**Product:** motorised rodless linear stage, short stroke

**Who needs it**
- Builders of small assembly, test and lab machines, who order single axes from our catalogue for fast pick-and-place and indexing.
- They want quick, clean moves without backlash or a drive to re-tension.

**Performance**
- Travel: at least 120 mm
- Thrust: 17 N continuous, 90 N for one second
- Speed: 3 m/s
- Payload: 5 kg, centre of mass up to 100 mm off the carriage's middle
- Repeatability: 0.05 mm

**Size and mass**
- Within 370 mm long, 105 mm wide over the connectors (without cordsets) and 60 mm high
- At most 2.0 kg, since some customers carry it on a second axis

**Must fit**
- Machine bed: holes for M4 screws, two rows 28 mm apart, three a row at 100 mm pitch
- Payload plates: M3 screws in two rows 14 mm apart
- Our servo drive: 75 V DC bus, 5 V sensor supply, 1 V sine and cosine feedback into 120 ohms, over-temperature input
- Our cordsets: M12 to IEC 61076-2, S-coded for power, A-coded with 8 pins for signals

**Use**
- Level mounting only; no holding force with the power off
- Indoors, dry, 10 to 40 °C, behind the machine's guard, away from chips and coolant
- If control is lost at full thrust, the stage must stop the carriage without metal striking metal, and stay fit for use
- If any cable wears, the customer's fitter must be able to change it without soldering

**Volume and cost**
- 300 a year
- Premium product: performance comes before price, but tooling must suit this volume

**Our shop**
- We machine, assemble and test in house. Local firms supply sheet metal, castings, mouldings, profiles, plating, printed parts, electronics and windings; bearings and connectors come from distributors.

**Design reasoning**

## What the numbers ask for

- **Full load:** with 5 kg on a carriage of about 0.43 kg, 90 N gives 90 / 5.43 = 17 m/s².
- **Overhang:** 50 N × 0.1 m = 5 N·m on the guide, in roll or pitch. At full thrust a sideways overhang adds 5 × 17 × 0.1 = 8.5 N·m of yaw.
- **Runaway:** 90 N over the whole travel of 136 mm puts 12 J into a stop.

Speed, repeatability and the short envelope decide the drive.

| Drive | At the brief's limits | Verdict |
|---|---|---|
| Ball screw | 3 m/s on a 10 mm lead is 18,000 rpm | too fast for a small screw |
| Toothed belt | at about 140 kN per unit strain, 150 mm stretches 0.1 mm under 90 N | cheapest, but stretches twice the repeatability, and needs tension and room for a motor |
| Flat iron-core linear motor | 0.5 T over 100 × 20 mm pulls about 200 N | loads the guide with four times the payload |
| Tubular linear motor | coils surround a magnet shaft, so side pull largely cancels | chosen |

The shaft stands still between two end blocks and the coils ride on it. Nothing moves outside the 336 mm length, but a cable must follow the carriage.

## Thrust from twelve coils

The shaft is a 12 mm stainless tube with a 0.25 mm wall. It holds 22 neodymium magnets, like poles facing, with steel spacers between them at 12.8 mm pole pitch. Twelve coils at 8.53 mm, a third of the magnetic period, form three phases.

- **Force:** each coil has 89 turns of 0.45 mm wire, 56.8 m in all. In an assumed mean peak field of 0.23 T, 0.707 × 0.23 × 56.8 = 9.2 N per ampere rms. So 17 N takes 1.85 A and 90 N takes 9.8 A.
- **Heat:** a phase has 2.05 Ω cold and 2.82 Ω at 115 °C, so 17 N makes 3 × 1.85² × 2.82 = 29 W.
- **Voltage:** 90 N at standstill needs 9.8 × 2.82 × √6 = 68 V hot. At 3 m/s the back-EMF adds 23 V, so a hot motor can't give full thrust at full speed on 75 V.
- **Drag:** eddy currents in the aluminium round the shaft cost an estimated 4 N for each m/s, 12 N at top speed.

The liner's 13.2 mm bore leaves 0.6 mm of air round the shaft. The tube alone, simply supported over 312 mm, would sag 0.03 mm under the shaft's weight, so no middle support is needed.

## Keeping the heat away from balls and electronics

The coils are potted in a finned aluminium housing. Alone it would shed about 0.37 W/K and reach 25 + 29 / 0.37 = 103 °C, but 118 °C in air of 40 °C, where the winding would trip its thermistor. So an aluminium plate of 100 × 60 × 5 mm is screwed to the load face. It bares about 65 cm² more metal, which at 12 W/m²K adds 0.08 W/K: 40 + 29 / 0.45 = 104 °C, with the winding at 116 °C and the guide block at 76 °C of its 80 °C. Eddy heat comes on top: 1 m/s rms makes 4 W, or 9 K, which trips the thermistor and overheats the block. The plate needs more surface for that, still to be sized. Two long slots let the payload's screws through to the T-slots, and the plate sits 11 mm off centre, so a key still reaches the cable clamp. A 1 mm laminate heat break separates the housing from the guide block, and a 9 mm plastic plate from the sensor pod. A thermistor on the winding trips the drive at 120 °C.

## One guide block, and the air gap it sets

An 18 mm wide ball rail lies against a shoulder in the base. One block sits under the housing's middle, with two dowels to place the housing. We expect static ratings near 19 N·m in pitch and 40 N·m in roll, against 5 N·m at rest; the yaw at full thrust comes on top and needs a test. Lengthwise overhang acts like 1.14 kN on a block rated at 2.75 kN, which gives 50 × (2.75 / 1.14)³ = 700 km. A second block would lengthen life at full overhang, but adds cost and mass; this model has one, and needs the second before release.

## Holding a thin tube by its ends

A clamp would crush a 0.25 mm wall, so a thick-walled plug is bonded into each end. A slit taper collet, drawn in by four M3 screws, grips the plug. At 3 kN of draw and friction of 0.15, grip is 3000 / tan 33.5° × 0.15 = 0.7 kN, against 90 N. The 25° taper lets go when its screws do.

## Stopping a runaway

Polyurethane buffers work in wells 5 mm deep in the end blocks, which saves length. Taking 12 J in about 8 mm peaks near 2 × 12 / 0.008 = 3 kN. That force acts 31.5 mm above the bed and tips the block about the base's lower edge. Each upper M4 screw then carries about 3.2 kN; class A4-80 yields at 8.78 × 600 = 5.3 kN. Their threads have only 1 mm of wall on the inner side, so this joint needs a test.

## Position without a scale

A separate scale and reading head would be finer than 0.05 mm asks. Two Hall probes read the shaft's own field, 6.4 mm apart: a quarter of its 25.6 mm period. Repeatability of 0.025 mm means resolving a thousandth of a period. But from 25 to 104 °C the 55 mm of housing between the carriage's middle and the pod grows 55 × 79 × 0.000023 = 0.1 mm. To correct that, the drive needs a temperature reading, which the model lacks. At the near stop the probes still stand 12 mm inside the magnet stack.

## A cable that guides itself

A drag chain would add moving mass and width. One flat cable, 10.4 × 1.3 mm, carries phases, earth and signals, and rolls at 13 mm radius in a tray beside the base. A steel bar with a rubber pad grips it at each end. Plugs in the pod and a lid that carries both M12 sockets make it one replaceable set.

## Pieces for 300 stages a year

| Pieces | Material | Process, and what it asks |
|---|---|---|
| Base, coil housing | aluminium 6063-T6 | extruded, milled: 90 m and 33 m a year; constant section gives fins, ducts and T-slots |
| End blocks, pod, cable bracket, socket box | aluminium 6061-T6 | milled in two or three set-ups |
| Retainers | aluminium 6061-T6 | turned, then drilled and slit |
| Shaft plugs; pole spacers | stainless 303; free-cutting steel | turned; spacers ground, as they set the pole pitch |
| Shaft tube; liner | stainless 304; phenolic laminate | stock tube, cut |
| Coils | copper | self-bonding wire, wound and baked |
| Blue plate, caps; liner bush | PBT-GF30 | milled; turned: no mould to pay for |
| Cable tray, box lid, cooling plate | aluminium 5052-H32 | laser-cut; tray bent, plate counterbored |
| Heat break; coil washers and wrap | phenolic laminate; PET | laser-cut from sheet of the right thickness |
| Clamp bars; seals, plug and pads | spring steel; EPDM | laser-cut |
| Buffers | TPU, 95 Shore A | cut from tube |
| Probe holder; boards | PA12; FR4 | sintered; etched |

Rail and block, magnets, probes, thermistor, connectors, cable and fasteners are bought. The rail's section is stock; its hole pitch and the block's body are made to order.

## Assembly and service

1. Bond the magnet stack into its tube; a set screw in each plug holds the repelling magnets while the epoxy cures.
2. Stack coils, washers and caps on the liner, solder the link board, and pot the winding in the housing.
3. Add plate, sensor board, cable set and pod.
4. Screw the cable tray and the rail to the base and run the block on. Screw heat break and coil unit to the block, then add cable bracket and socket box.
5. Dowel the end blocks on, feed the shaft through, and tighten the collets crosswise.
6. Lay in the cable, fit lid and clamps, and screw on the cooling plate.

To change the cable, the fitter removes lid, clamp bars, earth screws and pod screws, slides the pod back along the shaft, and unplugs it.

## Check against the brief

| Target | Verdict |
|---|---|
| Travel 120 mm | met as drawn: 136 mm between buffers; with the changes below 122 mm, to be checked once the buffers are sized |
| 17 N continuous | to be tested at 25 and 40 °C; missed at 40 °C if an insulating payload covers the cooling plate, or above about 0.7 m/s rms, until the plate has more free surface |
| 90 N for one second | to be tested; 68 V hot at standstill. A second heats 81 g of copper by 810 / (81 × 0.385) = 26 K, so missed from 116 °C: it needs better cooling, and the buyer must say how often the peak comes |
| 3 m/s | to be tested unladen, where it takes about 40 N; missed with 5 kg, which reaches about 1.5 m/s before it must brake |
| 5 kg at 100 mm | at rest, within the expected static ratings; yaw at full thrust, and a life of only about 700 km at 17 N, to be tested |
| Repeatability 0.05 mm | to be tested; 0.025 mm expected at steady temperature, missed while warming up |
| Envelope | met: 336 × 102 × 54 mm |
| 2.0 kg | to be weighed: an estimated 1.88 kg, or 1.92 kg with the second block below, which is close to the limit before the cooling plate grows |
| Bed, payload, drive, cordsets | met: M4 at 28 × 100 mm; T-slots 14 mm apart; M12 codings as asked. Signals to be tested: the sensor board's amplifier isn't drawn, and must first be designed |
| Runaway | buffers to be tested; "fit for use" missed with 5 kg aboard, since at full overhang a blow above about 0.1 m/s can overload the guide, which must then be checked |
| Cable change | met, no soldering |
| Cost | not costed; quotes must show whether two extrusion dies pay at 90 m and 33 m a year |

Other weak spots: the housing burns on touch, so the guard is essential. The end blocks stand 4 mm above the cooling plate, so a payload that overhangs lengthwise must be raised to clear them at the ends of travel. Only 0.8 mm of metal separates the T-slot grooves from the coil bore, so payload screws may reach at most 9.1 mm below the cooling plate's top.

## A stop too hard for the guide, a housing too hot to touch

The first two points hold up the release, as do the cooling, the temperature reading and the amplifier named above. The model that follows has neither the second block nor the longer buffers.

- **Guide:** a 3 kN stop with 5 kg at full overhang puts 3000 × 5 / 5.43 × 0.1 = 280 N·m of yaw on it. It needs a second block, and longer, softer buffers in 14 mm of the 16 mm of spare travel, both to be sized and tested.
- **Guard:** the manual tells the machine's builder to keep it locked until the housing has cooled; that time is to be measured.
- **Question to the buyer:** 3 m/s with 5 kg in 120 mm takes 5.43 × 3² / 0.12 = 410 N. Is that speed meant for light loads only?

The second block adds 0.04 kg, and the longer buffers leave 122 mm of travel, so a 120 mm move can end 1 mm clear of each; unladen, 3 m/s then takes up to 47 N, and with 5 kg the carriage reaches about 1.4 m/s.

design.py (build123d, millimetres) builds the pieces and their assembly, and ends with product, the parts list, where each made piece names the folder of its shop programs. Its other words: bodies: what moves as one, the first standing still; joins: how the copies of a body hold; joints: a tree, each at 0 in the pose drawn; stops: copies that meet at the end of a range; cables: drawn only; order: each copy with the way it comes from, and how far; show: about six seconds of the product at work; stands: false if it is held, hung or bolted down; mounted: what a wall, door or bench holds; carries: the load of its use; yearly: how many are made in a year; spec: the ratings, loads, sizes and flows of such a product; drives: what moves each axis; tools: tool points with their payload. Part 1 of 2:

FILE: design.py
"""Single-axis stage with a tubular linear motor: a coil carriage runs on one ball rail round a fixed magnet shaft."""

import math

from build123d import *


# The stage runs along y, with its near end face at y = 0. Pieces of one section are built with
# X across, Y up and Z along the shaft; those round the shaft have their origin on its axis.

# ---- Standard fasteners
PITCH = {2: 0.4, 2.5: 0.45, 3: 0.5, 4: 0.7, 6: 1.0, 16: 1.5}
CLEAR = {2: 2.4, 2.5: 2.9, 3: 3.4, 4: 4.5}
CAP_HEAD = {2: (3.8, 1.5), 2.5: (4.5, 2), 3: (5.5, 2.5), 4: (7, 3)}  # ISO 4762: head diameter and key; the head is d high
RUN_OUT = 3  # pitches of drilled hole under a blind thread
LEAD_IN = 0.3
DRILL_POINT = 0.3  # of the diameter
# The stage shakes, so every screw is set with a removable thread locker.

# ---- Whole stage
LENGTH, WIDTH, HEIGHT = 336, 50, 54
AXIS_Z = 31.5

# ---- End block and retainer
END_T, END_CHAMFER = 18, 4
END_LIFT = 0.3  # only the base bears on the machine's bed
END_SCREW_LOW = END_LIFT + CAP_HEAD[4][0] / 2  # the lower heads clear the bed as the block does
END_SCREWS = [(-21.5, 14), (-7, END_SCREW_LOW), (7, END_SCREW_LOW), (21.5, 14)]  # M4: across, and up from the seat
END_SLOT_W, END_SLOT_DEEP = 7.5, 4.5
END_SCREW_L, END_TAP = 20, 8  # class A4-80, for the blow on a buffer
DOWELS = [(-15, 4), (15, 4)]
DOWEL_D, DOWEL_L, DOWEL_DEEP = 3, 10, 5.5
DOWEL_PRESS, DOWEL_SLIP, DOWEL_FLOAT = 2.98, 3.03, 0.6  # the second dowel meets a slot, which takes up the jig's error
RETAINER_D, RETAINER_T = 34, 5
RECESS_D, RECESS_DEEP = 34.6, 5.5  # the retainer keeps 0.5 of draw
COLLET_D, COLLET_L, COLLET_ANGLE = 20.4, 7, 25  # greased taper; its slope of 0.47 beats the friction of cone and bore, 0.27, so it lets go
COLLET_NECK = 4  # this much of each finger stands clear of the seat and bends
THROAT_D = 13.5  # wherever the shaft passes freely
SLIT_W, SLIT_R = 1.5, 8  # four slits let the taper close
RETAINER_SQUARE, RETAINER_SINK_D, RETAINER_SINK = 18.5, 6, 3
RETAINER_SCREW_L = 8
WELL_D, WELL_DEEP = 30, 5  # a buffer works in this well of the inner face, with room to bulge
WELL_BOSS_D, WELL_BOSS_H = 15.6, 1  # centres the buffer

# ---- Base
BASE_L = LENGTH - 2 * END_T
WALL_H, CHANNEL_W, FLOOR_T = 17.5, 37, 8
TOE_Z, TOE_H, TOE_DEEP = 1.8, 4, 4  # groove for toe clamps along each foot
EDGE_R = 0.4
SEAT_Z, SEAT_PLAY = 7, 0.6  # the rail lies against the seat's -x shoulder
MOUNT_ROWS, MOUNT_PITCH, MOUNT_COUNT = 28, 100, 3  # M4 holes for the machine's bed
WALL_SCREW_Z = 11  # tapped holes in the far wall

# ---- Wide miniature ball rail and its block: a stock rail section, with the hole pitch and the block's body made to order
RAIL_L, RAIL_W, RAIL_H = 298, 18, 7
RAIL_PITCH, RAIL_HOLES, RAIL_SCREW_L = 32, 10, 8
RAIL_HOLE_D, RAIL_SINK_D, RAIL_SINK = 3.5, 6, 4.5
TRACK_Z, TRACK_R = 4.9, 1  # ball track in each flank
GUIDE_H, GUIDE_GAP, GUIDE_W, GUIDE_L, GUIDE_PLAY = 11, 3, 35, 25, 0.15
GUIDE_CAP_L, GUIDE_CAP_W = 6, 33  # ball returns with end seals
GUIDE_HOLES, GUIDE_TAP, GUIDE_SCREW_L = (30, 16), 6, 10
PIN_D, PIN_L, PIN_DEEP = 2.5, 8, 3.5  # two dowels between the screws set the housing on the block, and so the air gap
PIN_PRESS, PIN_SLIP, PIN_SINK = 2.48, 2.52, 4  # in the housing; in the block, where the second meets a slot
PIN_XS = (-14, 14)
BREAK_T, BREAK_W = 1, 5  # heat break between housing and block

# ---- Magnet shaft
SHAFT_D, TUBE_WALL = 12, 0.25
POLE_PITCH, MAGNETS = 12.8, 22  # like poles face each other across the spacers
MAGNET_D, MAGNET_L = 11.3, 11
SPACER_L = POLE_PITCH - MAGNET_L
STACK_Y = (LENGTH - MAGNETS * POLE_PITCH - SPACER_L) / 2
PLUG_L, PLUG_D, PLUG_TAP, PLUG_RELIEF, STACK_SCREW_L = 24.5, 11.35, 13, 6.2, 25  # the screws, at 0.2 N m, close the stack while its epoxy cures
JOURNAL_D, JOURNAL_L = 11.98, RECESS_DEEP + COLLET_L  # the collet grips the solid plug, with its full draw free
COLLAR_D, COLLAR_L = 12.8, 1.5  # the shoulders that the shaft stops on until the collets are tight; they pass through the liner
PLUG_HEAD = JOURNAL_L + COLLAR_L
TUBE_L = LENGTH - 2 * PLUG_HEAD

# ---- Coil housing
HOUSING_Y, HOUSING_L, HOUSING_W = 120, 110, 35
BOTTOM, TOP = -12.5, 13.5  # underside and load face, from the shaft's axis
MID = (BOTTOM + TOP) / 2
BORE_D, RAW_BORE_D = 20.4, 19.9  # reamed through; as extruded
SPIGOT_D, SPIGOT_L = 20.35, 2  # the blue plate and both caps are centred in that bore
GROOVES, GROOVE_PITCH, GROOVE_W, GROOVE_ROOT = 5, 3.3, 2, 12.2
SLOT_X, SLOT_MOUTH, SLOT_LIP, SLOT_BEVEL = 7, 3.4, 1.1, 0.5  # T-slots for DIN 562 M3 square nuts
SLOT_W, SLOT_H = 5.8, 2.1
TIP_DEEP, TIP_BEVEL = 0.9, 0.4  # groove in each slot's floor: a payload's screws may reach 2.9 to 4.1 below the load face
NUT_W, NUT_H, NUT_PITCH = 5.5, 1.8, 70
DUCT_IN, DUCT_OUT, DUCT_FLOOR, DUCT_ROOF, DUCT_R = 3.5, 10.7, -11.5, -6, 1  # wiring ducts beside the bore, with round lips
POCKET_L, POCKET_H, POCKET_X, POCKET_R = 26, 15.6, 11.8, 2  # room in the fins for the guide block's screws, whose heads seat on the flat between its corners
KEY_HOLE_D = 3.2
TIES = [(x, MID + y) for x in (-14.5, 14.5) for y in (-10, 10)]  # the pod's four screws
TIE_L, TIE_TAP = 35, 7
SIDE_HOLE_Y, SIDE_HOLE_UP, SIDE_TAP = 146, 10.7, 4  # M3, for a strap to the payload or the machine; under the cooling plate, its head, washer and tag may be at most 5.6 across
GUIDE_Y = HOUSING_Y + HOUSING_L / 2

# ---- Cooling plate on the load face: the payload stands on it, and screws through its long slots into the T-slots
COOLER_L, COOLER_W, COOLER_T = 100, 60, 5
COOLER_X = 11  # off centre, so a key reaches the cable clamp's screws beside it
COOLER_SLOT_L, COOLER_HOLES = 90, (28, 84)
COOLER_SINK, COOLER_SCREW_L = 3.2, 6
COOLER_TAP = TOP - MID - (GROOVES - 1) / 2 * GROOVE_PITCH  # the threads run out into the top groove of the fins

# ---- Winding: three phases in star, four coils a phase
COILS, COIL_PITCH = 12, 2 * POLE_PITCH / 3
LINER_D, LINER_WALL, LINER_L, LINER_Y = 13.8, 0.3, 139.5, 90  # an insulating tube
LINER_SEAT_D, LINER_FREE_D = 13.85, 14.1  # in the caps; in the blue plate and the pod's bush
WIRE_D, WIRE_OVER, LAYERS, LAYER_TURNS = 0.45, 0.5, 6, 15  # bare, and over enamel and bonding coat
WASHER_T, BOND = 0.5, 0.1  # epoxy on each face of a coil; a comb holds the pitch until it has cured
COIL_L, COIL_D, COIL_BORE = COIL_PITCH - WASHER_T - 2 * BOND, 20, 13.9
LEAD_SLOT, LEAD_ANGLE = 1.4, 231  # each coil's taped start lead rises through the slot of the washer before it, toward the -x duct
WRAP_BORE, WRAP_T, WRAP_GAP = 20.05, 0.125, 14  # insulating film between coils and housing; the leads leave by its gap, in degrees
NEAR_CAP_T, FAR_CAP_T, CAP_STEP, CAP_PLAY, CAP_R = 2, 3, 1.5, 0.3, 0.8  # they centre the liner, carry the link board and close the ducts
CAP_Y = HOUSING_Y + HOUSING_L  # the far cap lies flush, so both T-slots run out open
WINDING_L = COILS * COIL_PITCH + WASHER_T
WINDING_Y = CAP_Y - FAR_CAP_T - WINDING_L
WASHER_YS = [WINDING_Y + k * COIL_PITCH for k in range(COILS + 1)]  # their near faces
COIL_YS = [y + WASHER_T + BOND for y in WASHER_YS[:-1]]
LINK_W, LINK_T, LINK_Y, LINK_UP = 6.4, 0.8, 103, -9.7  # link board in the -x duct; its top, from the shaft's axis
LINK_X, LINK_L = -(DUCT_IN + DUCT_OUT) / 2, CAP_Y - CAP_STEP - BOND - LINK_Y
LINK_HEAD_W, LINK_HEAD_L, LINK_R = 10, 15.5, 0.8  # its head reaches through the blue plate into the pod
LANE_PITCH, LEAD_SPAN, TAIL_HOLE_D = 1.85, 3.6, 0.7  # the coils' tails go through the board, and are soldered on its open underside
POWER_AT = ((LINK_HEAD_W - LINK_W) / 2, 3.5)  # the motor cable's header, on the board's head
POWER_SIZE, POWER_PITCH = (9.5, 6, 2), 2
POWER_TONGUE, POWER_BACK = (6.5, 4, 1.3), (7.5, 2.5, 2)  # its plug
PTC_D, PTC_L, PTC_ANGLE = 2.5, 6, 48

# ---- Blue plate and pod: the plate is plastic, so it carries no eddy currents and keeps the winding's heat from the pod
PLATE_T, PLATE_X, COVER_TOP, COVER_R, PLATE_BEVEL = 9, 33.5, 13, 0.8, 1
PLATE_Y = HOUSING_Y - PLATE_T
FLAG_X, FLAG_TAP, FLAG_SCREW_L = 26.5, 5, 4  # a set screw blanks the M3 hole for a home flag
LAND_H, LAND_PLAY, BOSS_D, BOSS_H = 1, 0.1, 4.6, 3  # the land pilots the pod; bosses carry the board
WINDOW_XS, WINDOW_FLOOR, WINDOW_ROOF, WINDOW_R = (-11, 0.4), -11, -5, 1.4  # passes over the link board's head
PTC_WAY, PTC_WAY_D = (9, -7.9), 2  # for the thermistor's leads
BUSH_D, BUSH_SEAT_D, BUSH_FLANGE = 18, 18.05, 1  # a plastic bush keeps the pod's metal out of the shaft's field
POD_L, POD_X, POD_R = 23, 33, 8
POD_Y = PLATE_Y - POD_L
POD_SIDE, POD_WALL, ROOM_DEEP, ROOM_R, POST_R, POST_ROUND = 2, 1.5, 17.5, 2.7, 2.9, 1
HEAD_SLOT_W, HEAD_SLOT_DEEP = 6.2, 3
NOTCH_L, NOTCH_H = 5.5, 10  # a cable exit on each hand
SEAL_T, BLANK_T, BOX_SEAL_T = 2, 1.5, 3
SQUEEZE = 0.1  # of each rubber seal, in its notch and round its cables

# ---- Buffers: the long one rides on the pod, the short one sits in the far block's well
# Both are polyurethane of 95 Shore A. They fold outward under a blow, and stop a runaway over the whole stroke before they fill their wells.
BUFFER_D, BUFFER_BORE, BUFFER_OUT = 23, 16, 17
BUFFER_SEAT_D, BUFFER_SEAT = 23.1, 1.5
SHORT_BUFFER_OUT = 10
BUSH_L = POD_L - ROOM_DEEP - BUFFER_SEAT
TRAVEL = (END_T - WELL_DEEP - (POD_Y - BUFFER_OUT), LENGTH - END_T - SHORT_BUFFER_OUT - CAP_Y)

# ---- Sensor board and Hall probes
BOARD_T, BOARD_R, BOARD_HOLE_D, BOARD_SCREW_L, BOARD_TAP = 1.6, 1, 2.2, 6, 5.5
BOARD_OUTLINE = [(7.7, -9.4), (10.7, -9.4), (10.7, -5.8), (18.2, -5.8), (18.2, -9), (19.4, -10.2), (29, -10.2), (30.3, -8.9),
                 (30.3, 9.4), (29, 10.7), (19.4, 10.7), (18.2, 9.5), (18.2, 6.8), (7.7, 6.8)]
BOARD_SCREWS = [(21.6, -7), (21.6, 7.5)]
BOARD_Y = PLATE_Y - BOSS_H
PROBE_X, PROBE_SIDE, PROBE_LOW = 10, 2.8, 3.2  # they read 0.14 T of their 0.17 T; the second stands a quarter period higher
PROBE_W, PROBE_H, PROBE_T = 4, 3.15, 1.5  # flat TO-92 case
LEG_PITCH, LEG_W, LEG_HOLE_D, LEG_OUT = 1.27, 0.4, 0.75, 0.8
PROBES = [(PROBE_SIDE, PROBE_LOW), (-PROBE_SIDE, PROBE_LOW + POLE_PITCH / 2)]
HOLDER_W, HOLDER_T, HOLDER_H, HOLDER_PLAY, HOLDER_LEG_SLOT = 12, 3.2, 11.5, 0.25, 3.5
PTC_PADS, PTC_HOLE_D = [(9.2, -7.05), (9.2, -8.35)], 0.5
HEADER_AT, HEADER_L, HEADER_W, HEADER_H = (28, 0.3), 10, 2.9, 4.3  # JST SH, 8 ways, top entry
HOUSE_L, HOUSE_W, HOUSE_H, HOUSE_IN, WAY_PITCH = 8.4, 1.8, 5, 3, 1
HOUSE_BACK_L, HOUSE_BACK_W = 9, 2.8

# ---- Cable way along the far side
# One flat cable for endless flexing, of eight lanes: four screened pairs, earth, three phases. It guides itself, and rolls in a tray.
CABLE_T, PAIRS, CABLE_LANES, CORE_D, SIGNAL_D, CORE_BEND = 1.3, 4, 8, 1, 0.45, 3.5
CABLE_X, LOWER_RUN_Z, LOOP_R = -33, 2.65, 10 * CABLE_T
UPPER_RUN_Z = LOWER_RUN_Z + 2 * LOOP_R
SEAL_SLOT = (4.9, 2.3)  # the lanes are parted at the end, and enter the pod in two rows
GRIP_W, GRIP_H, PAD_T, PAD_L = 11, 2.8, 2, 10  # at each end a steel bar presses the cable into a groove, through a pad of solid rubber, 50 Shore A
BAR_L, BAR_W, BAR_T, BAR_REACH, BAR_PITCH, BAR_SCREW_L = 18, 12, 1.5, 9, 6, 5  # its two screws stand that far to one side of the cable's middle
CLAMP_Y, BRACKET_YS, BRACKET_FOOT, SHELF_T, SHELF_LIP = 152, (143, 179), 2.5, 2, 1.5
SHELF_TOP = UPPER_RUN_Z - CABLE_T / 2 + GRIP_H - AXIS_Z
BAND_SCREW_UP, BAND_TAP, BRACKET_SCREW_PITCH, BRACKET_SCREW_L = -9.8, 4.4, 12, 6  # M2.5, in the housing's lower band
EARTH_Y, EARTH_TURN, EARTH_SCREW_L = 137, -45, 4
TAG_T, TAG_D, TAG_HOLE_D, TAG_L, TAG_W, TAG_EYE_D = 0.3, 4.8, 2.7, 10, 2.5, 1.2  # M2.5 solder tag
BOX_Y, BOX_L, BOX_W, BOX_Z, BOX_H = 133, 57, 21, 0.5, 24
BOX_FLOOR, BOX_BACK, BOX_END, BOX_R, BOX_ROOM_R = 1.5, 2.5, 5, 1, 3.3
BOX_SCREW_YS, BOX_SCREW_L = (143, 180), 8
BOX_EARTH_Y, BOX_EARTH_TURN, BOX_EARTH_SCREW_L = 161, -60, 8
GATE_H, PORCH_L = 5.4, 15  # the gate is open toward the lid, so the cable comes out with it
PORCH_TOP, PORCH_END = BOX_FLOOR + GRIP_H, BOX_Y + BOX_L + PORCH_L
LOOP_FREE = 12  # this much cable stays straight between the porch and the loop, at the near end of travel
LOOP_Y = PORCH_END + LOOP_FREE - TRAVEL[0] / 2
TRAY_L, TRAY_W, TRAY_T, TRAY_R, TRAY_BACK, TRAY_LIP = 105, 16, 1, 1, 14, 6
TRAY_Y, TRAY_Z = PORCH_END + 0.5 + TRAY_L / 2, BOX_Z + BOX_FLOOR - TRAY_T
TRAY_SCREW_YS, TRAY_SCREW_L = (211, 305), 6  # both stand beyond the loop's reach
LID_T, LID_EDGE, LID_SCREW_UP, LID_SCREW_L, LID_TAP = 2, 2.8, 5, 6, 5  # the lid carries the sockets; the stage is open, so it has no gasket
SOCKET_YS, SOCKET_Z = (150, 173), BOX_Z + BOX_H / 2  # motor, sensor
SOCKET_THREAD, SOCKET_NECK, SOCKET_FLAT, SOCKET_PLAY = 16, 6, 7, 0.15  # M12 panel plugs to IEC 61076-2, rear mount; a flat on the M16 x 1.5 sets their key
SOCKET_HEX, SOCKET_HEX_T, SOCKET_NUT, SOCKET_NUT_T = 18, 4, 19, 3
SOCKET_NOSE_D, SOCKET_NOSE_L, SOCKET_BORE, SOCKET_DEEP, SOCKET_CUP = 12, 9, 9.6, 8, 3
MOTOR_PINS = [(2.9 * math.cos(math.radians(a)), 2.9 * math.sin(math.radians(a))) for a in range(45, 360, 90)]
SENSOR_PINS = [(2.75 * math.cos(2 * math.pi * k / 7), 2.75 * math.sin(2 * math.pi * k / 7)) for k in range(7)] + [(0, 0)]
MOTOR_PIN_D, SENSOR_PIN_D = 1.5, 0.8

UP = (Align.CENTER, Align.CENTER, Align.MIN)
DOWN = (Align.CENTER, Align.CENTER, Align.MAX)
BEHIND = (Align.CENTER, Align.MIN, Align.CENTER)


# ---- Features that many pieces share; each works in the builder and at the locations of its caller

def span(x0, x1, y0, y1, radius=0, mode=Mode.ADD):
    """A rectangle between two x and two y."""
    with Locations(((x0 + x1) / 2, (y0 + y1) / 2)):
        if radius:
            RectangleRounded(abs(x1 - x0), abs(y1 - y0), radius, mode=mode)
        else:
            Rectangle(abs(x1 - x0), abs(y1 - y0), mode=mode)


def sink(d, depth):
    """A flat-bottomed hole."""
    Cylinder(d / 2, depth, align=DOWN, mode=Mode.SUBTRACT)


def tapped(d, depth):
    """A blind thread with its tap drill's run-out."""
    sink(d, depth)
    sink(d - PITCH[d], depth + RUN_OUT * PITCH[d])


def lead_in(d):
    """The chamfer at the mouth of a bore."""
    Cone(d / 2, d / 2 + LEAD_IN, LEAD_IN, align=DOWN, mode=Mode.SUBTRACT)


def facing(origin, normal):
    """A place on a face, with z pointing out of it."""
    return Plane(origin=origin, z_dir=normal).location


def ring(outside, inside, length):
    with BuildPart() as part:
        with BuildSketch():
            Circle(outside / 2)
            Circle(inside / 2, mode=Mode.SUBTRACT)
        extrude(amount=length)
    return part.part


def rail_holes():
    """Along the rail, from its middle."""
    return [(k - (RAIL_HOLES - 1) / 2) * RAIL_PITCH for k in range(RAIL_HOLES)]


def square(across, along):
    return [(sx * across / 2, sy * along / 2) for sx in (-1, 1) for sy in (-1, 1)]


def collet_d(depth):
    """The taper's diameter at a depth behind the retainer's flange."""
    return COLLET_D - 2 * depth * math.tan(math.radians(COLLET_ANGLE))


# ---- Frame

def base_section():
    with BuildSketch() as section:
        span(-WIDTH / 2, WIDTH / 2, 0, WALL_H)
        span(-CHANNEL_W / 2, CHANNEL_W / 2, FLOOR_T, WALL_H, mode=Mode.SUBTRACT)
        for side in (-1, 1):
            span(side * WIDTH / 2, side * (WIDTH / 2 - TOE_DEEP), TOE_Z, TOE_Z + TOE_H, mode=Mode.SUBTRACT)
        fillet(section.vertices(), EDGE_R)
    return section.sketch


def mount_holes():
    return [(side * MOUNT_ROWS / 2, (k - (MOUNT_COUNT - 1) / 2) * MOUNT_PITCH) for side in (-1, 1) for k in range(MOUNT_COUNT)]


def wall_holes():
    """Along the stage, and the thread: for the socket box, the cable tray and the frame's earth screw."""
    return [*[(y, 3) for y in (*BOX_SCREW_YS, *TRAY_SCREW_YS)], (BOX_EARTH_Y, 2.5)]


def make_base():
    """Origin: the middle of the underside."""
    with BuildPart() as base:
        extrude(base_section(), amount=BASE_L / 2, both=True)
        with BuildSketch():  # rail seat
            span(-RAIL_W / 2, RAIL_W / 2 + SEAT_PLAY, SEAT_Z, FLOOR_T)
        extrude(amount=BASE_L / 2, both=True, mode=Mode.SUBTRACT)
        with Locations(*[facing((0, FLOOR_T, z), (0, 1, 0)) for z in rail_holes()]):
            sink(3, FLOOR_T)
        with Locations(*[facing((x, FLOOR_T, z), (0, 1, 0)) for x, z in mount_holes()]):
            sink(4, FLOOR_T)
        for end in (-1, 1):
            with Locations(*[facing((x, y, end * BASE_L / 2), (0, 0, end)) for x, y in END_SCREWS]):
                tapped(4, END_TAP)
            with Locations(*[facing((x, y, end * BASE_L / 2), (0, 0, end)) for x, y in DOWELS]):
                sink(DOWEL_PRESS, DOWEL_DEEP)
                with Locations((0, 0, -DOWEL_DEEP)):
                    Cone(0, DOWEL_PRESS / 2, DRILL_POINT * DOWEL_PRESS, align=DOWN, mode=Mode.SUBTRACT)
        for y, d in wall_holes():
            with Locations(facing((-WIDTH / 2, WALL_SCREW_Z, LENGTH / 2 - y), (-1, 0, 0))):
                sink(d, (WIDTH - CHANNEL_W) / 2)
    return base.part


def end_outline():
    with BuildSketch() as outline:
        span(-WIDTH / 2, WIDTH / 2, END_LIFT - AXIS_Z, HEIGHT - AXIS_Z)
        chamfer(outline.vertices().group_by(Axis.Y)[-1], END_CHAMFER)
    return outline.sketch


def end_slots():
    """Each M4 head's recess, from its screw out through the nearest edge."""
    return [((x, y - AXIS_Z), (math.copysign(WIDTH / 2, x), y - AXIS_Z) if y > FLOOR_T else (x, -AXIS_Z)) for x, y in END_SCREWS]


def dowel_slot():
    with BuildSketch() as slot:
        with Locations((DOWELS[1][0], DOWELS[1][1] - AXIS_Z)):
            SlotCenterToCenter(DOWEL_FLOAT, DOWEL_SLIP)
    return slot.sketch


def make_end_block():
    """Origin: the inner face."""
    with BuildPart() as block:
        extrude(end_outline(), amount=END_T)
        with Locations((0, 0, END_T)):
            sink(RECESS_D, RECESS_DEEP)
            lead_in(RECESS_D)
        Cone(collet_d(END_T - RETAINER_T) / 2, COLLET_D / 2, END_T - RETAINER_T, align=UP, mode=Mode.SUBTRACT)
        Hole(THROAT_D / 2)
        with BuildSketch():
            Circle(WELL_D / 2)
            Circle(WELL_BOSS_D / 2, mode=Mode.SUBTRACT)
        extrude(amount=WELL_DEEP, mode=Mode.SUBTRACT)
        with Locations(facing((0, 0, 0), (0, 0, -1))):
            sink(WELL_D, WELL_DEEP - WELL_BOSS_H)
            lead_in(WELL_D)
        with Locations(*square(RETAINER_SQUARE, RETAINER_SQUARE)):
            Hole(3 / 2)
        with BuildSketch(Plane.XY.offset(END_T)):
            for screw, edge in end_slots():
                SlotCenterPoint(edge, screw, END_SLOT_W)
        extrude(amount=-END_SLOT_DEEP, mode=Mode.SUBTRACT)
        with Locations(*[(x, y - AXIS_Z, END_T) for x, y in END_SCREWS]):
            sink(CLEAR[4], END_T)
        with Locations(facing((DOWELS[0][0], DOWELS[0][1] - AXIS_Z, 0), (0, 0, -1))):
            sink(DOWEL_SLIP, DOWEL_DEEP)
        extrude(dowel_slot(), amount=DOWEL_DEEP, mode=Mode.SUBTRACT)
    return block.part


def make_retainer():
    """A flanged collet: its screws draw the slit taper into the end block and close it on the shaft. Origin: the outer face."""
    with BuildPart() as retainer:
        with BuildSketch(Plane.XZ):
            bore, neck, rim, tip = SHAFT_D / 2, collet_d(COLLET_NECK) / 2, RETAINER_D / 2, -RETAINER_T - COLLET_L
            Polygon((bore, 0), (bore, tip + LEAD_IN), (bore + LEAD_IN, tip), (collet_d(COLLET_L) / 2, tip), (neck, -RETAINER_T - COLLET_NECK),
                    (neck, -RETAINER_T), (rim - LEAD_IN, -RETAINER_T), (rim, LEAD_IN - RETAINER_T), (rim, -LEAD_IN), (rim - LEAD_IN, 0), align=None)
        revolve(axis=Axis.Z)
        with BuildSketch():
            for turn in (0, 90):
                SlotCenterToCenter(2 * SLIT_R, SLIT_W, rotation=turn)
        extrude(amount=tip, mode=Mode.SUBTRACT)
        with Locations(*square(RETAINER_SQUARE, RETAINER_SQUARE)):
            sink(CLEAR[3], RETAINER_T)
            sink(RETAINER_SINK_D, RETAINER_SINK)
    return retainer.part


# ---- Guide (bought): origin on the rail's underside; the balls are left out

def rail_section(play=0):
    with BuildSketch() as section:
        span(-RAIL_W / 2 - play, RAIL_W / 2 + play, 0, RAIL_H + play)
        chamfer(section.vertices(), LEAD_IN)
        with Locations((-RAIL_W / 2, TRACK_Z), (RAIL_W / 2, TRACK_Z)):
            Circle(TRACK_R - play, mode=Mode.SUBTRACT)
    return section.sketch


def make_rail():
    with BuildPart() as rail:
        extrude(rail_section(), amount=RAIL_L / 2, both=True)
        with Locations(*[facing((0, RAIL_H, z), (0, 1, 0)) for z in rail_holes()]):
            sink(RAIL_HOLE_D, RAIL_H)
            sink(RAIL_SINK_D, RAIL_SINK)
    return rail.part


def make_guide_block():
    with BuildPart() as block:
        with BuildSketch():
            span(-GUIDE_W / 2, GUIDE_W / 2, GUIDE_GAP, GUIDE_H)
            chamfer(vertices(), LEAD_IN)
            add(rail_section(GUIDE_PLAY), mode=Mode.SUBTRACT)
        extrude(amount=GUIDE_L / 2, both=True)
        with Locations(*[facing((x, GUIDE_H, z), (0, 1, 0)) for x, z in square(*GUIDE_HOLES)]):
            sink(3, GUIDE_TAP)
        with BuildSketch(Plane.XZ.offset(-GUIDE_H)):
            with Locations((PIN_XS[0], 0)):
                Circle(PIN_SLIP / 2)
            with Locations((PIN_XS[1], 0)):
                SlotCenterToCenter(DOWEL_FLOAT, PIN_SLIP)
        extrude(amount=PIN_SINK, mode=Mode.SUBTRACT)
    return block.part


def make_ball_returns():
    """The plastic caps on both ends of the block."""
    with BuildPart() as cap:
        with BuildSketch(Plane.XY.offset(GUIDE_L / 2), Plane.XY.offset(-GUIDE_L / 2 - GUIDE_CAP_L)):
            span(-GUIDE_CAP_W / 2, GUIDE_CAP_W / 2, GUIDE_GAP, GUIDE_H - LEAD_IN, radius=1)
            add(rail_section(GUIDE_PLAY), mode=Mode.SUBTRACT)
        extrude(amount=GUIDE_CAP_L)
    return cap.part


def break_outline():
    with BuildSketch() as outline:
        Rectangle(GUIDE_HOLES[0], BREAK_W)
        with GridLocations(GUIDE_HOLES[0], 1, 2, 1):
            RectangleRounded(BREAK_W, GUIDE_L, LEAD_IN)
        with Locations(*[(x, 0) for x in PIN_XS]):
            Circle(PIN_D / 2 + BOND, mode=Mode.SUBTRACT)
        with Locations(*square(*GUIDE_HOLES)):
            Circle(KEY_HOLE_D / 2, mode=Mode.SUBTRACT)
    return outline.sketch


def make_heat_break():
    with BuildPart() as pad:
        extrude(break_outline(), amount=BREAK_T)
    return pad.part


# ---- Magnet shaft

def make_shaft_tube():
    return ring(SHAFT_D, SHAFT_D - 2 * TUBE_WALL, TUBE_L)


def make_shaft_plug():
    """Origin: the outer face."""
    with BuildPart() as plug:
        with BuildSketch(Plane.XZ):
            journal, collar, body = JOURNAL_D / 2, COLLAR_D / 2, PLUG_D / 2
            Polygon((0, 0), (0, -PLUG_L), (body - LEAD_IN, -PLUG_L), (body, LEAD_IN - PLUG_L), (body, -PLUG_HEAD), (collar, -PLUG_HEAD),
                    (collar, -JOURNAL_L), (journal, -JOURNAL_L), (journal, -LEAD_IN), (journal - LEAD_IN, 0), align=None)
        revolve(axis=Axis.Z)
        sink(6, PLUG_L)  # M6, for the screw that presses the magnets together
        lead_in(6)
        with Locations((0, 0, -PLUG_TAP)):
            sink(PLUG_RELIEF, PLUG_L)
    return plug.part


def make_magnet():
    with BuildPart() as magnet:
        Cylinder(MAGNET_D / 2, MAGNET_L, align=UP)
        chamfer(magnet.edges().filter_by(GeomType.CIRCLE), 0.15)
    return magnet.part


def make_pole_spacer():
    with BuildPart() as spacer:
        Cylinder(MAGNET_D / 2, SPACER_L, align=UP)
    return spacer.part


# ---- Coil unit

def lips(sketch, d):
    """The corners where the ducts meet a circle round the shaft."""
    return [v for v in sketch.vertices() if abs(math.hypot(v.X, v.Y) - d / 2) < 1e-6 and v.Y < -1]


def housing_section(stock=0):
    """The extrusion; stock stands on the underside and the load face until they are milled."""
    with BuildSketch() as section:
        span(-HOUSING_W / 2, HOUSING_W / 2, BOTTOM - stock, TOP + stock)
        Circle(RAW_BORE_D / 2, mode=Mode.SUBTRACT)
        for side in (-1, 1):
            with Locations((side * HOUSING_W / 2, MID)), GridLocations(1, GROOVE_PITCH, 1, GROOVES):
                SlotOverall(HOUSING_W - 2 * GROOVE_ROOT, GROOVE_W, mode=Mode.SUBTRACT)
            span(side * DUCT_IN, side * DUCT_OUT, DUCT_FLOOR, DUCT_ROOF, radius=EDGE_R, mode=Mode.SUBTRACT)
            with Locations((side * SLOT_X, TOP)):
                mouth, bevel, room, floor = SLOT_MOUTH / 2, SLOT_MOUTH / 2 + SLOT_BEVEL, SLOT_W / 2, -SLOT_LIP - SLOT_H
                flank = [(mouth - TIP_BEVEL, floor - TIP_DEEP), (mouth, floor - TIP_DEEP + TIP_BEVEL), (mouth, floor),
                         (room, floor), (room, -SLOT_LIP), (mouth, -SLOT_LIP), (mouth, -SLOT_BEVEL), (bevel, 0), (bevel, 1)]
                Polygon(*flank, *[(-x, y) for x, y in reversed(flank)], align=None, mode=Mode.SUBTRACT)
        fillet([v for v in section.vertices() if abs(v.X) > HOUSING_W / 2 - EDGE_R], EDGE_R)
        fillet(lips(section, RAW_BORE_D), DUCT_R)
    return section.sketch


def bracket_holes():
    """Along the stage."""
    return [CLAMP_Y + side * BRACKET_SCREW_PITCH / 2 for side in (-1, 1)]


def make_coil_housing():
    """Origin: the middle of the bore."""
    with BuildPart() as housing:
        extrude(housing_section(), amount=HOUSING_L / 2, both=True)
        Hole(BORE_D / 2)
        with Locations(*[facing((0, 0, end * HOUSING_L / 2), (0, 0, end)) for end in (-1, 1)]):
            lead_in(BORE_D)
        for side in (-1, 1):
            with BuildSketch(Plane.YZ.offset(side * POCKET_X)):
                with Locations((MID, 0)):
                    RectangleRounded(POCKET_H, POCKET_L, POCKET_R)
            extrude(amount=side * HOUSING_W, mode=Mode.SUBTRACT)
        with Locations(*[facing((x, TOP, z), (0, 1, 0)) for x, z in square(*GUIDE_HOLES)]):
            sink(KEY_HOLE_D, TOP - BOTTOM)
        with Locations(*[facing((x, TOP, z), (0, 1, 0)) for x, z in square(*COOLER_HOLES)]):
            sink(3, COOLER_TAP)
        with Locations(*[facing((x, BOTTOM, 0), (0, -1, 0)) for x in PIN_XS]):
            sink(PIN_PRESS, PIN_DEEP)
            with Locations((0, 0, -PIN_DEEP)):
                Cone(0, PIN_PRESS / 2, DRILL_POINT * PIN_PRESS, align=DOWN, mode=Mode.SUBTRACT)
        with Locations(*[(x, y, HOUSING_L / 2) for x, y in TIES]):
            tapped(3, TIE_TAP)
        with Locations(facing((HOUSING_W / 2, SIDE_HOLE_UP, GUIDE_Y - SIDE_HOLE_Y), (1, 0, 0))):
            tapped(3, SIDE_TAP)
        with Locations(*[facing((-HOUSING_W / 2, BAND_SCREW_UP, GUIDE_Y - y), (-1, 0, 0)) for y in (EARTH_Y, *bracket_holes())]):
            tapped(2.5, BAND_TAP)
    return housing.part


def make_liner():
    return ring(LINER_D, LINER_D - 2 * LINER_WALL, LINER_L)


def make_coil():
    """Self-bonding enamelled wire, wound in layers and baked."""
    return ring(COIL_D, COIL_BORE, COIL_L)


def washer_outline():
    with BuildSketch() as outline:
        Circle(COIL_D / 2)
        Circle(COIL_BORE / 2, mode=Mode.SUBTRACT)
        span(0, COIL_D, -LEAD_SLOT / 2, LEAD_SLOT / 2, mode=Mode.SUBTRACT)
    return outline.sketch


def make_coil_washer():
    with BuildPart() as washer:
        extrude(washer_outline(), amount=WASHER_T)
    return washer.part


def make_coil_wrap():
    """Its gap lies on +X."""
    with BuildPart() as wrap:
        with BuildSketch(Plane.XZ.rotated((0, 0, WRAP_GAP / 2))):
            span(WRAP_BORE / 2, WRAP_BORE / 2 + WRAP_T, 0, WINDING_L)
        revolve(axis=Axis.Z, revolution_arc=360 - WRAP_GAP)
    return wrap.part


def coil_pads(k):
    """Where coil k's start and finish go through the link board: in its phase's lane, the start beside the slotted washer."""
    return [((k % 3 - 1) * LANE_PITCH, COIL_YS[k] - LINK_Y + along) for along in (0, LEAD_SPAN)]


def link_outline():
    with BuildSketch() as outline:
        span(-LINK_W / 2, LINK_W / 2, 0, LINK_L)
        span(-LINK_W / 2, LINK_HEAD_W - LINK_W / 2, 0, LINK_HEAD_L)
        fillet(outline.vertices(), LINK_R)
    return outline.sketch


def make_link_board():
    """Origin: the near end, on the middle lane."""
    with BuildPart() as board:
        extrude(link_outline(), amount=LINK_T)
        with Locations(*[pad for k in range(COILS) for pad in coil_pads(k)]):
            Hole(TAIL_HOLE_D / 2)
    return board.part


def make_motor_header():
    """Origin: the middle of its mouth, which looks toward -Y."""
    with BuildPart() as header:
        Box(*POWER_SIZE, align=BEHIND)
        Box(POWER_TONGUE[0] + 0.1, POWER_TONGUE[1], POWER_TONGUE[2] + 0.1, align=BEHIND, mode=Mode.SUBTRACT)
    return header.part


def make_motor_plug():
    """Origin: the header's."""
    with BuildPart() as plug:
        Box(*POWER_TONGUE, align=BEHIND)
        with Locations((0, -POWER_BACK[1])):
            Box(*POWER_BACK, align=BEHIND)
    return plug.part


def make_thermistor():
    with BuildPart() as bead:
        Cylinder(PTC_D / 2, PTC_L)
        fillet(bead.edges().filter_by(GeomType.CIRCLE), PTC_D / 4)
    return bead.part


def make_slot_nut():
    with BuildPart() as nut:
        Box(NUT_W, NUT_W, NUT_H, align=UP)
        Hole(3 / 2)
    return nut.part


def make_cooling_plate():
    """Origin: the middle of the load face."""
    with BuildPart() as plate:
        with BuildSketch():
            span(COOLER_X - COOLER_W / 2, COOLER_X + COOLER_W / 2, -COOLER_L / 2, COOLER_L / 2, radius=BOX_R)
            with Locations((-SLOT_X, 0), (SLOT_X, 0)):
                SlotOverall(COOLER_SLOT_L, CLEAR[3], rotation=90, mode=Mode.SUBTRACT)
        extrude(amount=COOLER_T)
        with Locations(*[(x, y, COOLER_T) for x, y in square(*COOLER_HOLES)]):
            sink(CLEAR[3], COOLER_T)
            sink(RETAINER_SINK_D, COOLER_SINK)
    return plate.part


def cap_outline(sides, ledge):
    """A disc for the bore, with an ear for the duct on each of the sides; with a ledge, it ends on the link board's top."""
    with BuildSketch() as outline:
        Circle(SPIGOT_D / 2)
        for side in sides:
            span(side * (DUCT_IN + CAP_PLAY), side * (DUCT_OUT - CAP_PLAY), DUCT_FLOOR + CAP_PLAY, DUCT_ROOF - CAP_PLAY, radius=EDGE_R)
        fillet(lips(outline, SPIGOT_D), CAP_R)
        if ledge:
            span(-HOUSING_W, HOUSING_W, BOTTOM, LINK_UP, mode=Mode.SUBTRACT)
    return outline.sketch


def make_far_cap():
    """Origin: the outer face."""
    with BuildPart() as cap:
        extrude(cap_outline((-1, 1), ledge=False), amount=FAR_CAP_T)
        with BuildSketch(Plane.XY.offset(CAP_STEP)):
            span(-HOUSING_W, HOUSING_W, BOTTOM, LINK_UP)
        extrude(amount=FAR_CAP_T, mode=Mode.SUBTRACT)
        Hole(LINER_SEAT_D / 2)
        with Locations((0, 0, FAR_CAP_T)):
            lead_in(LINER_SEAT_D)
    return cap.part


def make_near_cap():
    """It leaves the +x duct open, for the resin and the thermistor's leads. Origin: the face toward the coils."""
    with BuildPart() as cap:
        extrude(cap_outline((-1,), ledge=True), amount=NEAR_CAP_T)
        Hole(LINER_SEAT_D / 2)
        with Locations((0, 0, NEAR_CAP_T)):
            lead_in(LINER_SEAT_D)
    return cap.part


def spigot():
    """The pilot that enters the housing's bore, below z = 0."""
    with BuildPart() as pilot:
        Cylinder(SPIGOT_D / 2, SPIGOT_L, align=DOWN)
        chamfer(pilot.faces().sort_by(Axis.Z)[0].edges(), LEAD_IN)
    return pilot.part


def make_long_buffer():
    return ring(BUFFER_D, BUFFER_BORE, BUFFER_OUT + BUFFER_SEAT)


def make_short_buffer():
    return ring(BUFFER_D, BUFFER_BORE, SHORT_BUFFER_OUT + WELL_DEEP)


# ---- Sensor pod

def cover_outline(right):
    with BuildSketch() as outline:
        span(-HOUSING_W / 2, right, BOTTOM, COVER_TOP, radius=COVER_R)
    return outline.sketch


def room_outline(play=0):
    """The pod's inside, round the posts that its screws run in."""
    left, right = -HOUSING_W / 2 + POD_SIDE + play, POD_X - POD_SIDE - play
    low, high, post = BOTTOM + POD_WALL + play, COVER_TOP - POD_WALL - play, POST_R + play
    with BuildSketch() as outline:
        span(left, right, low, high)
        for x, y in TIES:
            span(x - post if x > 0 else -WIDTH, x + post, y - math.copysign(post, y), math.copysign(HEIGHT, y), mode=Mode.SUBTRACT)
        corners = outline.vertices()
        on_posts = [v for v in corners if left < v.X - LEAD_IN and low < v.Y - LEAD_IN and v.Y + LEAD_IN < high]
        fillet([v for v in corners if v not in on_posts], ROOM_R - play)
        fillet([v for v in outline.vertices() if any(math.dist(tuple(v), tuple(p)) < 1e-6 for p in on_posts)], POST_ROUND)
    return outline.sketch


def window_outline():
    with BuildSketch() as window:
        span(*WINDOW_XS, WINDOW_FLOOR, WINDOW_ROOF, radius=WINDOW_R)
    return window.sketch


def make_liner_bush():
    """Origin: the flange's face, on which the long buffer stands."""
    with BuildPart() as bush:
        with BuildSketch(Plane.XZ):
            bore, body, rim = LINER_FREE_D / 2, BUSH_D / 2, BUFFER_D / 2
            Polygon((bore, 0), (bore, LEAD_IN - BUSH_L), (bore + LEAD_IN, -BUSH_L), (body - LEAD_IN, -BUSH_L), (body, LEAD_IN - BUSH_L),
                    (body, -BUSH_FLANGE), (rim, -BUSH_FLANGE), (rim, 0), align=None)
        revolve(axis=Axis.Z)
    return bush.part


def make_blue_plate():
    """Origin: the face that lies on the housing."""
    with BuildPart() as plate:
        with BuildSketch():
            add(cover_outline(PLATE_X))
        extrude(amount=PLATE_T)
        with BuildSketch(Plane.XZ):  # the outer rear edge is bevelled
            Polygon((PLATE_X - PLATE_BEVEL, 0), (PLATE_X, 0), (PLATE_X, PLATE_BEVEL), align=None)
        extrude(amount=HEIGHT, both=True, mode=Mode.SUBTRACT)
        add(spigot())
        with BuildSketch(Plane.XY.offset(PLATE_T)):
            add(room_outline(LAND_PLAY))
        extrude(amount=LAND_H)
        with Locations(*[(x, y, PLATE_T) for x, y in BOARD_SCREWS]):
            Cylinder(BOSS_D / 2, BOSS_H, align=UP)
        with Locations(*[(x, y, PLATE_T + BOSS_H) for x, y in BOARD_SCREWS]):
            tapped(2, BOARD_TAP)
        Hole(LINER_FREE_D / 2)
        with Locations(facing((0, 0, -SPIGOT_L), (0, 0, -1))):
            lead_in(LINER_FREE_D)
        extrude(window_outline(), amount=2 * PLATE_T, both=True, mode=Mode.SUBTRACT)
        with Locations(PTC_WAY):
            Hole(PTC_WAY_D / 2)
        with Locations(*TIES):
            Hole(CLEAR[3] / 2)
        with Locations(facing((FLAG_X, COVER_TOP, PLATE_T / 2), (0, 1, 0))):
            tapped(3, FLAG_TAP)
    return plate.part


def head_slots():
    """The recesses for the pod's screw heads, open to the nearest edges."""
    with BuildSketch() as slots:
        for x, y in TIES:
            r = HEAD_SLOT_W / 2
            span(x - r if x > 0 else x - 4 * r, x + r, y - math.copysign(r, y), y + math.copysign(4 * r, y), radius=r - 0.05)
    return slots.sketch


def make_pod():
    """Origin: the rim that lies on the blue plate."""
    with BuildPart() as pod:
        extrude(cover_outline(POD_X), amount=POD_L)
        with BuildSketch(Plane.XZ):  # the round corner of the bulge
            span(POD_X - POD_R, POD_X, POD_L - POD_R, POD_L)
            with Locations((POD_X - POD_R, POD_L - POD_R)):
                Circle(POD_R, mode=Mode.SUBTRACT)
        extrude(amount=HEIGHT, both=True, mode=Mode.SUBTRACT)
        extrude(room_outline(), amount=ROOM_DEEP, mode=Mode.SUBTRACT)
        Box(2 * WIDTH, NOTCH_H, NOTCH_L, align=UP, mode=Mode.SUBTRACT)
        Hole(BUSH_SEAT_D / 2)
        with Locations((0, 0, POD_L)):
            sink(BUFFER_SEAT_D, BUFFER_SEAT + BUSH_FLANGE)
            with Locations((0, 0, -BUFFER_SEAT - BUSH_FLANGE)):
                lead_in(BUSH_SEAT_D)
        with Locations(*TIES):
            Hole(CLEAR[3] / 2)
        with BuildSketch(Plane.XY.offset(POD_L)):
            add(head_slots())
        extrude(amount=-HEAD_SLOT_DEEP, mode=Mode.SUBTRACT)
    return pod.part


def unsqueezed(size):
    return round(size / (1 - SQUEEZE), 1)


def seal_outline(slot):
    with BuildSketch() as outline:
        Rectangle(unsqueezed(NOTCH_H), unsqueezed(NOTCH_L))
        if slot:
            RectangleRounded(*SEAL_SLOT, EDGE_R, mode=Mode.SUBTRACT)
    return outline.sketch


def make_cable_seal():
    with BuildPart() as seal:
        extrude(seal_outline(slot=True), amount=SEAL_T)
    return seal.part


def make_blanking_plug():
    with BuildPart() as plug:
        extrude(seal_outline(slot=False), amount=BLANK_T)
    return plug.part


def board_outline():
    with BuildSketch() as outline:
        Polygon(*BOARD_OUTLINE, align=None)
        fillet(outline.vertices(), BOARD_R)
    return outline.sketch


def make_sensor_board():
    with BuildPart() as board:
        extrude(board_outline(), amount=BOARD_T)
        with Locations(*BOARD_SCREWS):
            Hole(BOARD_HOLE_D / 2)
        with Locations(*[(PROBE_X, y + k * LEG_PITCH) for y, _ in PROBES for k in (-1, 0, 1)]):
            Hole(LEG_HOLE_D / 2)
        with Locations(*PTC_PADS):
            Hole(PTC_HOLE_D / 2)
    return board.part


def hall_probe(height):
    """Origin: the middle leg, on the board's top; the sensing spot stands at that height."""
    with BuildPart() as probe:
        with Locations((0, 0, height)):
            Box(PROBE_T, PROBE_W, PROBE_H)
        with Locations((0, 0, height)), GridLocations(1, LEG_PITCH, 1, 3):
            Box(LEG_W, LEG_W, height + BOARD_T + LEG_OUT, align=DOWN)
    return probe.part


def make_sine_probe():
    return hall_probe(PROBES[0][1])


def make_cosine_probe():
    return hall_probe(PROBES[1][1])


def make_probe_holder():
    """Its two ledges set the probes a quarter period apart, and the drive trims the rest. Origin: between the probes, on the board's top."""
    face, back = -PROBE_T / 2, PROBE_T / 2 + HOLDER_PLAY
    with BuildPart() as holder:
        with BuildSketch():
            span(face, face + HOLDER_T, -HOLDER_W / 2, HOLDER_W / 2)
        extrude(amount=HOLDER_H)
        for y, height in PROBES:
            for width, floor in ((PROBE_W + 2 * HOLDER_PLAY, height - PROBE_H / 2), (HOLDER_LEG_SLOT, 0)):
                with BuildSketch(Plane.XY.offset(floor)):
                    span(face, back, y - width / 2, y + width / 2)
                extrude(amount=HOLDER_H, mode=Mode.SUBTRACT)
    return holder.part


def make_sensor_header():
    with BuildPart() as header:
        Box(HEADER_W, HEADER_L, HEADER_H, align=UP)
        with Locations((0, 0, HEADER_H)):
            Box(HOUSE_W + 0.1, HOUSE_L + 0.1, HOUSE_IN, align=DOWN, mode=Mode.SUBTRACT)
    return header.part


def make_sensor_plug():
    with BuildPart() as plug:
        Box(HOUSE_W, HOUSE_L, HOUSE_IN, align=UP)
        with Locations((0, 0, HOUSE_IN)):
            Box(HOUSE_BACK_W, HOUSE_BACK_L, HOUSE_H - HOUSE_IN, align=UP)
    return plug.part


def make_earth_tag():
    with BuildPart() as tag:
        with BuildSketch():
            Circle(TAG_D / 2)
            SlotCenterPoint((TAG_L / 2, 0), (TAG_L - TAG_W / 2, 0), TAG_W)
            Circle(TAG_HOLE_D / 2, mode=Mode.SUBTRACT)
            with Locations((TAG_L - TAG_W / 2, 0)):
                Circle(TAG_EYE_D / 2, mode=Mode.SUBTRACT)
        extrude(amount=TAG_T)
    return tag.part


# ---- Cable way

BRACKET_L, BRACKET_Y = BRACKET_YS[1] - BRACKET_YS[0], sum(BRACKET_YS) / 2
SHELF_OUT, SHELF_UNDER = CABLE_X - GRIP_W / 2 - SHELF_LIP, SHELF_TOP - GRIP_H - SHELF_T
FOOT_X, FOOT_L = -HOUSING_W / 2 - BRACKET_FOOT, 2 * (CLAMP_Y - BRACKET_YS[0])
BAR_SCREWS = [(BAR_REACH, side * BAR_PITCH / 2) for side in (-1, 1)]


def foot_holes():
    return [(FOOT_X, BAND_SCREW_UP, BRACKET_Y - y) for y in bracket_holes()]


def shelf_holes():
    """For the clamp bar's screws, in the bracket's top."""
    return [(CABLE_X + across, SHELF_TOP, BRACKET_Y - CLAMP_Y + along) for across, along in BAR_SCREWS]


def make_cable_bracket():
    """A shelf on the housing's far side, which carries the cable's upper run. Origin: on the shaft's axis, at the bracket's middle."""
    with BuildPart() as bracket:
        with BuildSketch():
            span(FOOT_X, SHELF_OUT, SHELF_UNDER, SHELF_TOP)
            span(CABLE_X - GRIP_W / 2, CABLE_X + GRIP_W / 2, SHELF_TOP - GRIP_H, SHELF_TOP, mode=Mode.SUBTRACT)
        extrude(amount=BRACKET_L / 2, both=True)
        with BuildSketch(Plane.XY.offset(BRACKET_Y - CLAMP_Y)):  # the foot ends short of the guide screws' heads
            span(-HOUSING_W / 2, FOOT_X, BOTTOM, SHELF_TOP)
        extrude(amount=FOOT_L / 2, both=True)
        with Locations(*[facing(at, (0, 1, 0)) for at in shelf_holes()]):
            sink(2.5, SHELF_TOP - SHELF_UNDER)
        with Locations(*[facing(at, (-1, 0, 0)) for at in foot_holes()]):
            sink(CLEAR[2.5], BRACKET_FOOT)
    return bracket.part


def bar_outline():
    """Origin: over the cable's middle."""
    with BuildSketch() as outline:
        span(-GRIP_W / 2, BAR_L - GRIP_W / 2, -BAR_W / 2, BAR_W / 2, radius=BOX_R)
        with Locations(*BAR_SCREWS):
            Circle(CLEAR[2.5] / 2, mode=Mode.SUBTRACT)
    return outline.sketch


def make_clamp_bar():
    with BuildPart() as bar:
        extrude(bar_outline(), amount=BAR_T)
    return bar.part


def pad_outline():
    with BuildSketch() as outline:
        RectangleRounded(CABLE_LANES * CABLE_T, PAD_L, BOX_R)
    return outline.sketch


def make_clamp_pad():
    with BuildPart() as pad:
        extrude(pad_outline(), amount=PAD_T)
    return pad.part


def make_cable_tray():
    """Origin: the middle of the edge between its back and its underside."""
    with BuildPart() as tray:
        with BuildSketch():
            span(-TRAY_W, 0, 0, 2 * TRAY_BACK, radius=TRAY_R + TRAY_T)
            span(TRAY_T - TRAY_W, -TRAY_T, TRAY_T, 2 * TRAY_BACK, radius=TRAY_R, mode=Mode.SUBTRACT)
            span(-TRAY_W, 0, TRAY_BACK, 2 * TRAY_BACK, mode=Mode.SUBTRACT)
            span(-TRAY_W, -TRAY_W / 2, TRAY_LIP, TRAY_BACK, mode=Mode.SUBTRACT)
        extrude(amount=TRAY_L / 2, both=True)
        with Locations(*[facing((0, WALL_SCREW_Z - TRAY_Z, TRAY_Y - y), (1, 0, 0)) for y in TRAY_SCREW_YS]):
            sink(CLEAR[3], TRAY_T)
    return tray.part


# The socket box, its lid and its seal are built with X up, Y along the stage and Z outward, from the lower near corner of the box's back.
BOX_CABLE = -CABLE_X - WIDTH / 2
BAR_ALONG = BOX_L + PORCH_L - BAR_W / 2 - 0.5
PORCH_HOLES = [(PORCH_TOP, BAR_ALONG + along, BOX_CABLE + across) for across, along in BAR_SCREWS]
BACK_HOLES = [((WALL_SCREW_Z - BOX_Z, y - BOX_Y), CLEAR[d]) for y, d in wall_holes() if y < PORCH_END]
LID_SCREWS = [(LID_SCREW_UP, LID_EDGE), (BOX_H - LID_SCREW_UP, BOX_L - LID_EDGE)]


def box_outline(length):
    with BuildSketch() as outline:
        span(0, BOX_H, 0, length, radius=BOX_R)
    return outline.sketch

def box_room():
    """With the gate in the end wall, which the box seal fills."""
    with BuildSketch() as room:
        span(BOX_FLOOR, BOX_H - BOX_FLOOR, BOX_END, BOX_L - BOX_END, radius=BOX_ROOM_R)
        with Locations((BOX_FLOOR + GATE_H / 2, BOX_L - BOX_END)):
            SlotCenterToCenter(2 * BOX_END, GATE_H, rotation=90)
    return room.sketch


def box_seal_outline():
    """Origin: the middle of the gate; +Y is toward the box's back, where the cable lies."""
    deep = BOX_W - BOX_BACK
    with BuildSketch() as outline:
        Rectangle(unsqueezed(GATE_H), unsqueezed(deep))
        span(-GATE_H, CABLE_T - GATE_H / 2, deep / 2 - GRIP_W, deep, mode=Mode.SUBTRACT)
    return outline.sketch


def make_box_seal():
    with BuildPart() as seal:
        extrude(box_seal_outline(), amount=BOX_SEAL_T)
    return seal.part


def make_socket_box():
    with BuildPart() as box:
        extrude(box_outline(BOX_L + PORCH_L), amount=BOX_W)
        with BuildSketch():  # the porch, where a bar grips the cable
            span(PORCH_TOP, BOX_H, BOX_L, BOX_L + PORCH_L)
        extrude(amount=BOX_W, mode=Mode.SUBTRACT)
        with BuildSketch(Plane.XY.offset(BOX_CABLE)):
            span(BOX_FLOOR, PORCH_TOP, BOX_L, BOX_L + PORCH_L)
        extrude(amount=GRIP_W / 2, both=True, mode=Mode.SUBTRACT)
        with BuildSketch(Plane.XY.offset(BOX_BACK)):
            add(box_room())
        extrude(amount=BOX_W, mode=Mode.SUBTRACT)
        for at, d in BACK_HOLES:
            with Locations((*at, BOX_BACK)):
                sink(d, BOX_BACK)
        with Locations(*[(x, y, BOX_W) for x, y in LID_SCREWS]):
            tapped(2.5, LID_TAP)
        with Locations(*[facing(at, (1, 0, 0)) for at in PORCH_HOLES]):
            sink(2.5, PORCH_TOP)
    return box.part


def socket_neck(play=0):
    with BuildSketch() as neck:
        Circle(SOCKET_THREAD / 2 + play)
        span(-SOCKET_THREAD, SOCKET_THREAD, SOCKET_FLAT + play, SOCKET_THREAD, mode=Mode.SUBTRACT)
    return neck.sketch


def lid_outline():
    with BuildSketch() as outline:
        add(box_outline(BOX_L))
        with Locations(*[(SOCKET_Z - BOX_Z, y - BOX_Y) for y in SOCKET_YS]):
            add(socket_neck(SOCKET_PLAY), rotation=90, mode=Mode.SUBTRACT)
        with Locations(*LID_SCREWS):
            Circle(CLEAR[2.5] / 2, mode=Mode.SUBTRACT)
    return outline.sketch


def make_box_lid():
    with BuildPart() as lid:
        extrude(lid_outline(), amount=LID_T)
    return lid.part


def make_socket_shell():
    """Origin: the flange's seat, inside the lid; the cordset comes from +z."""
    with BuildPart() as shell:
        with BuildSketch():
            RegularPolygon(SOCKET_HEX / 2, 6, major_radius=False)
        extrude(amount=-SOCKET_HEX_T)
        extrude(socket_neck(), amount=SOCKET_NECK)
        Cylinder(SOCKET_NOSE_D / 2, SOCKET_NECK + SOCKET_NOSE_L, align=UP)
        chamfer(shell.faces().sort_by(Axis.Z)[-1].edges(), LEAD_IN)
        Hole(SOCKET_BORE / 2)
        with Locations((0, SOCKET_BORE / 2, SOCKET_NECK + SOCKET_NOSE_L)):  # coding key
            Box(1, 1.2, SOCKET_DEEP, align=DOWN)
    return shell.part


def make_socket_nut():
    with BuildPart() as nut:
        with BuildSketch():
            RegularPolygon(SOCKET_NUT / 2, 6, major_radius=False)
            Circle(SOCKET_THREAD / 2, mode=Mode.SUBTRACT)
        extrude(amount=SOCKET_NUT_T)
    return nut.part


def socket_insert(pins, d):
    with BuildPart() as insert:
        with BuildSketch(Plane.XY.offset(-SOCKET_HEX_T)):
            Circle(SOCKET_BORE / 2)
            with Locations(*pins):
                Circle(d / 2, mode=Mode.SUBTRACT)
        extrude(amount=SOCKET_HEX_T + SOCKET_NECK + SOCKET_NOSE_L - SOCKET_DEEP)
    return insert.part


def socket_pins(pins, d):
    with BuildPart() as contacts:
        with BuildSketch(Plane.XY.offset(-SOCKET_HEX_T - SOCKET_CUP)):
            with Locations(*pins):
                Circle(d / 2)
        extrude(amount=SOCKET_CUP + SOCKET_HEX_T + SOCKET_NECK + SOCKET_NOSE_L - 2)
    return contacts.part


# ---- Standard parts

def hex_socket(key, depth):
    with BuildPart() as tool:
        with BuildSketch():
            RegularPolygon(key / 2, 6, major_radius=False)
        extrude(amount=-depth)
    return tool.part


def cap_screw(d, length):
    head, key = CAP_HEAD[d]
    with BuildPart() as screw:
        Cylinder(head / 2, d, align=UP)
        Cylinder(d / 2, length, align=DOWN)
        chamfer([screw.faces().sort_by(Axis.Z)[k].edge() for k in (0, -1)], 0.1 * d)
        with Locations((0, 0, d)):
            add(hex_socket(key, 0.55 * d), mode=Mode.SUBTRACT)
    return screw.part


def set_screw(d, length):
    with BuildPart() as screw:
        Cylinder(d / 2, length, align=DOWN)
        chamfer(screw.faces().sort_by(Axis.Z)[0].edges(), 0.1 * d)
        add(hex_socket(d / 2, 0.6 * d), mode=Mode.SUBTRACT)
    return screw.part


def dowel_pin(d, length):
    with BuildPart() as dowel:
        Cylinder(d / 2, length, align=UP)
        chamfer(dowel.edges().filter_by(GeomType.CIRCLE), 0.1 * d)
    return dowel.part


# ---- Places in the stage

def near(y, x=0, up=0):
    """On a line parallel to the shaft, with Z toward the near end."""
    return Pos(x, y, AXIS_Z + up) * Rot(90, 0, 0)


def far(y, x=0, up=0):
    """The same, with Z toward the far end."""
    return Pos(x, y, AXIS_Z + up) * Rot(0, 0, 180) * Rot(90, 0, 0)


def outward(x, y, z):
    """With Z toward the far side, -x."""
    return Pos(x, y, z) * Rot(0, -90, 0)


ENDS = [near(END_T), far(LENGTH - END_T)]
ON_RAIL = SEAT_Z - AXIS_Z
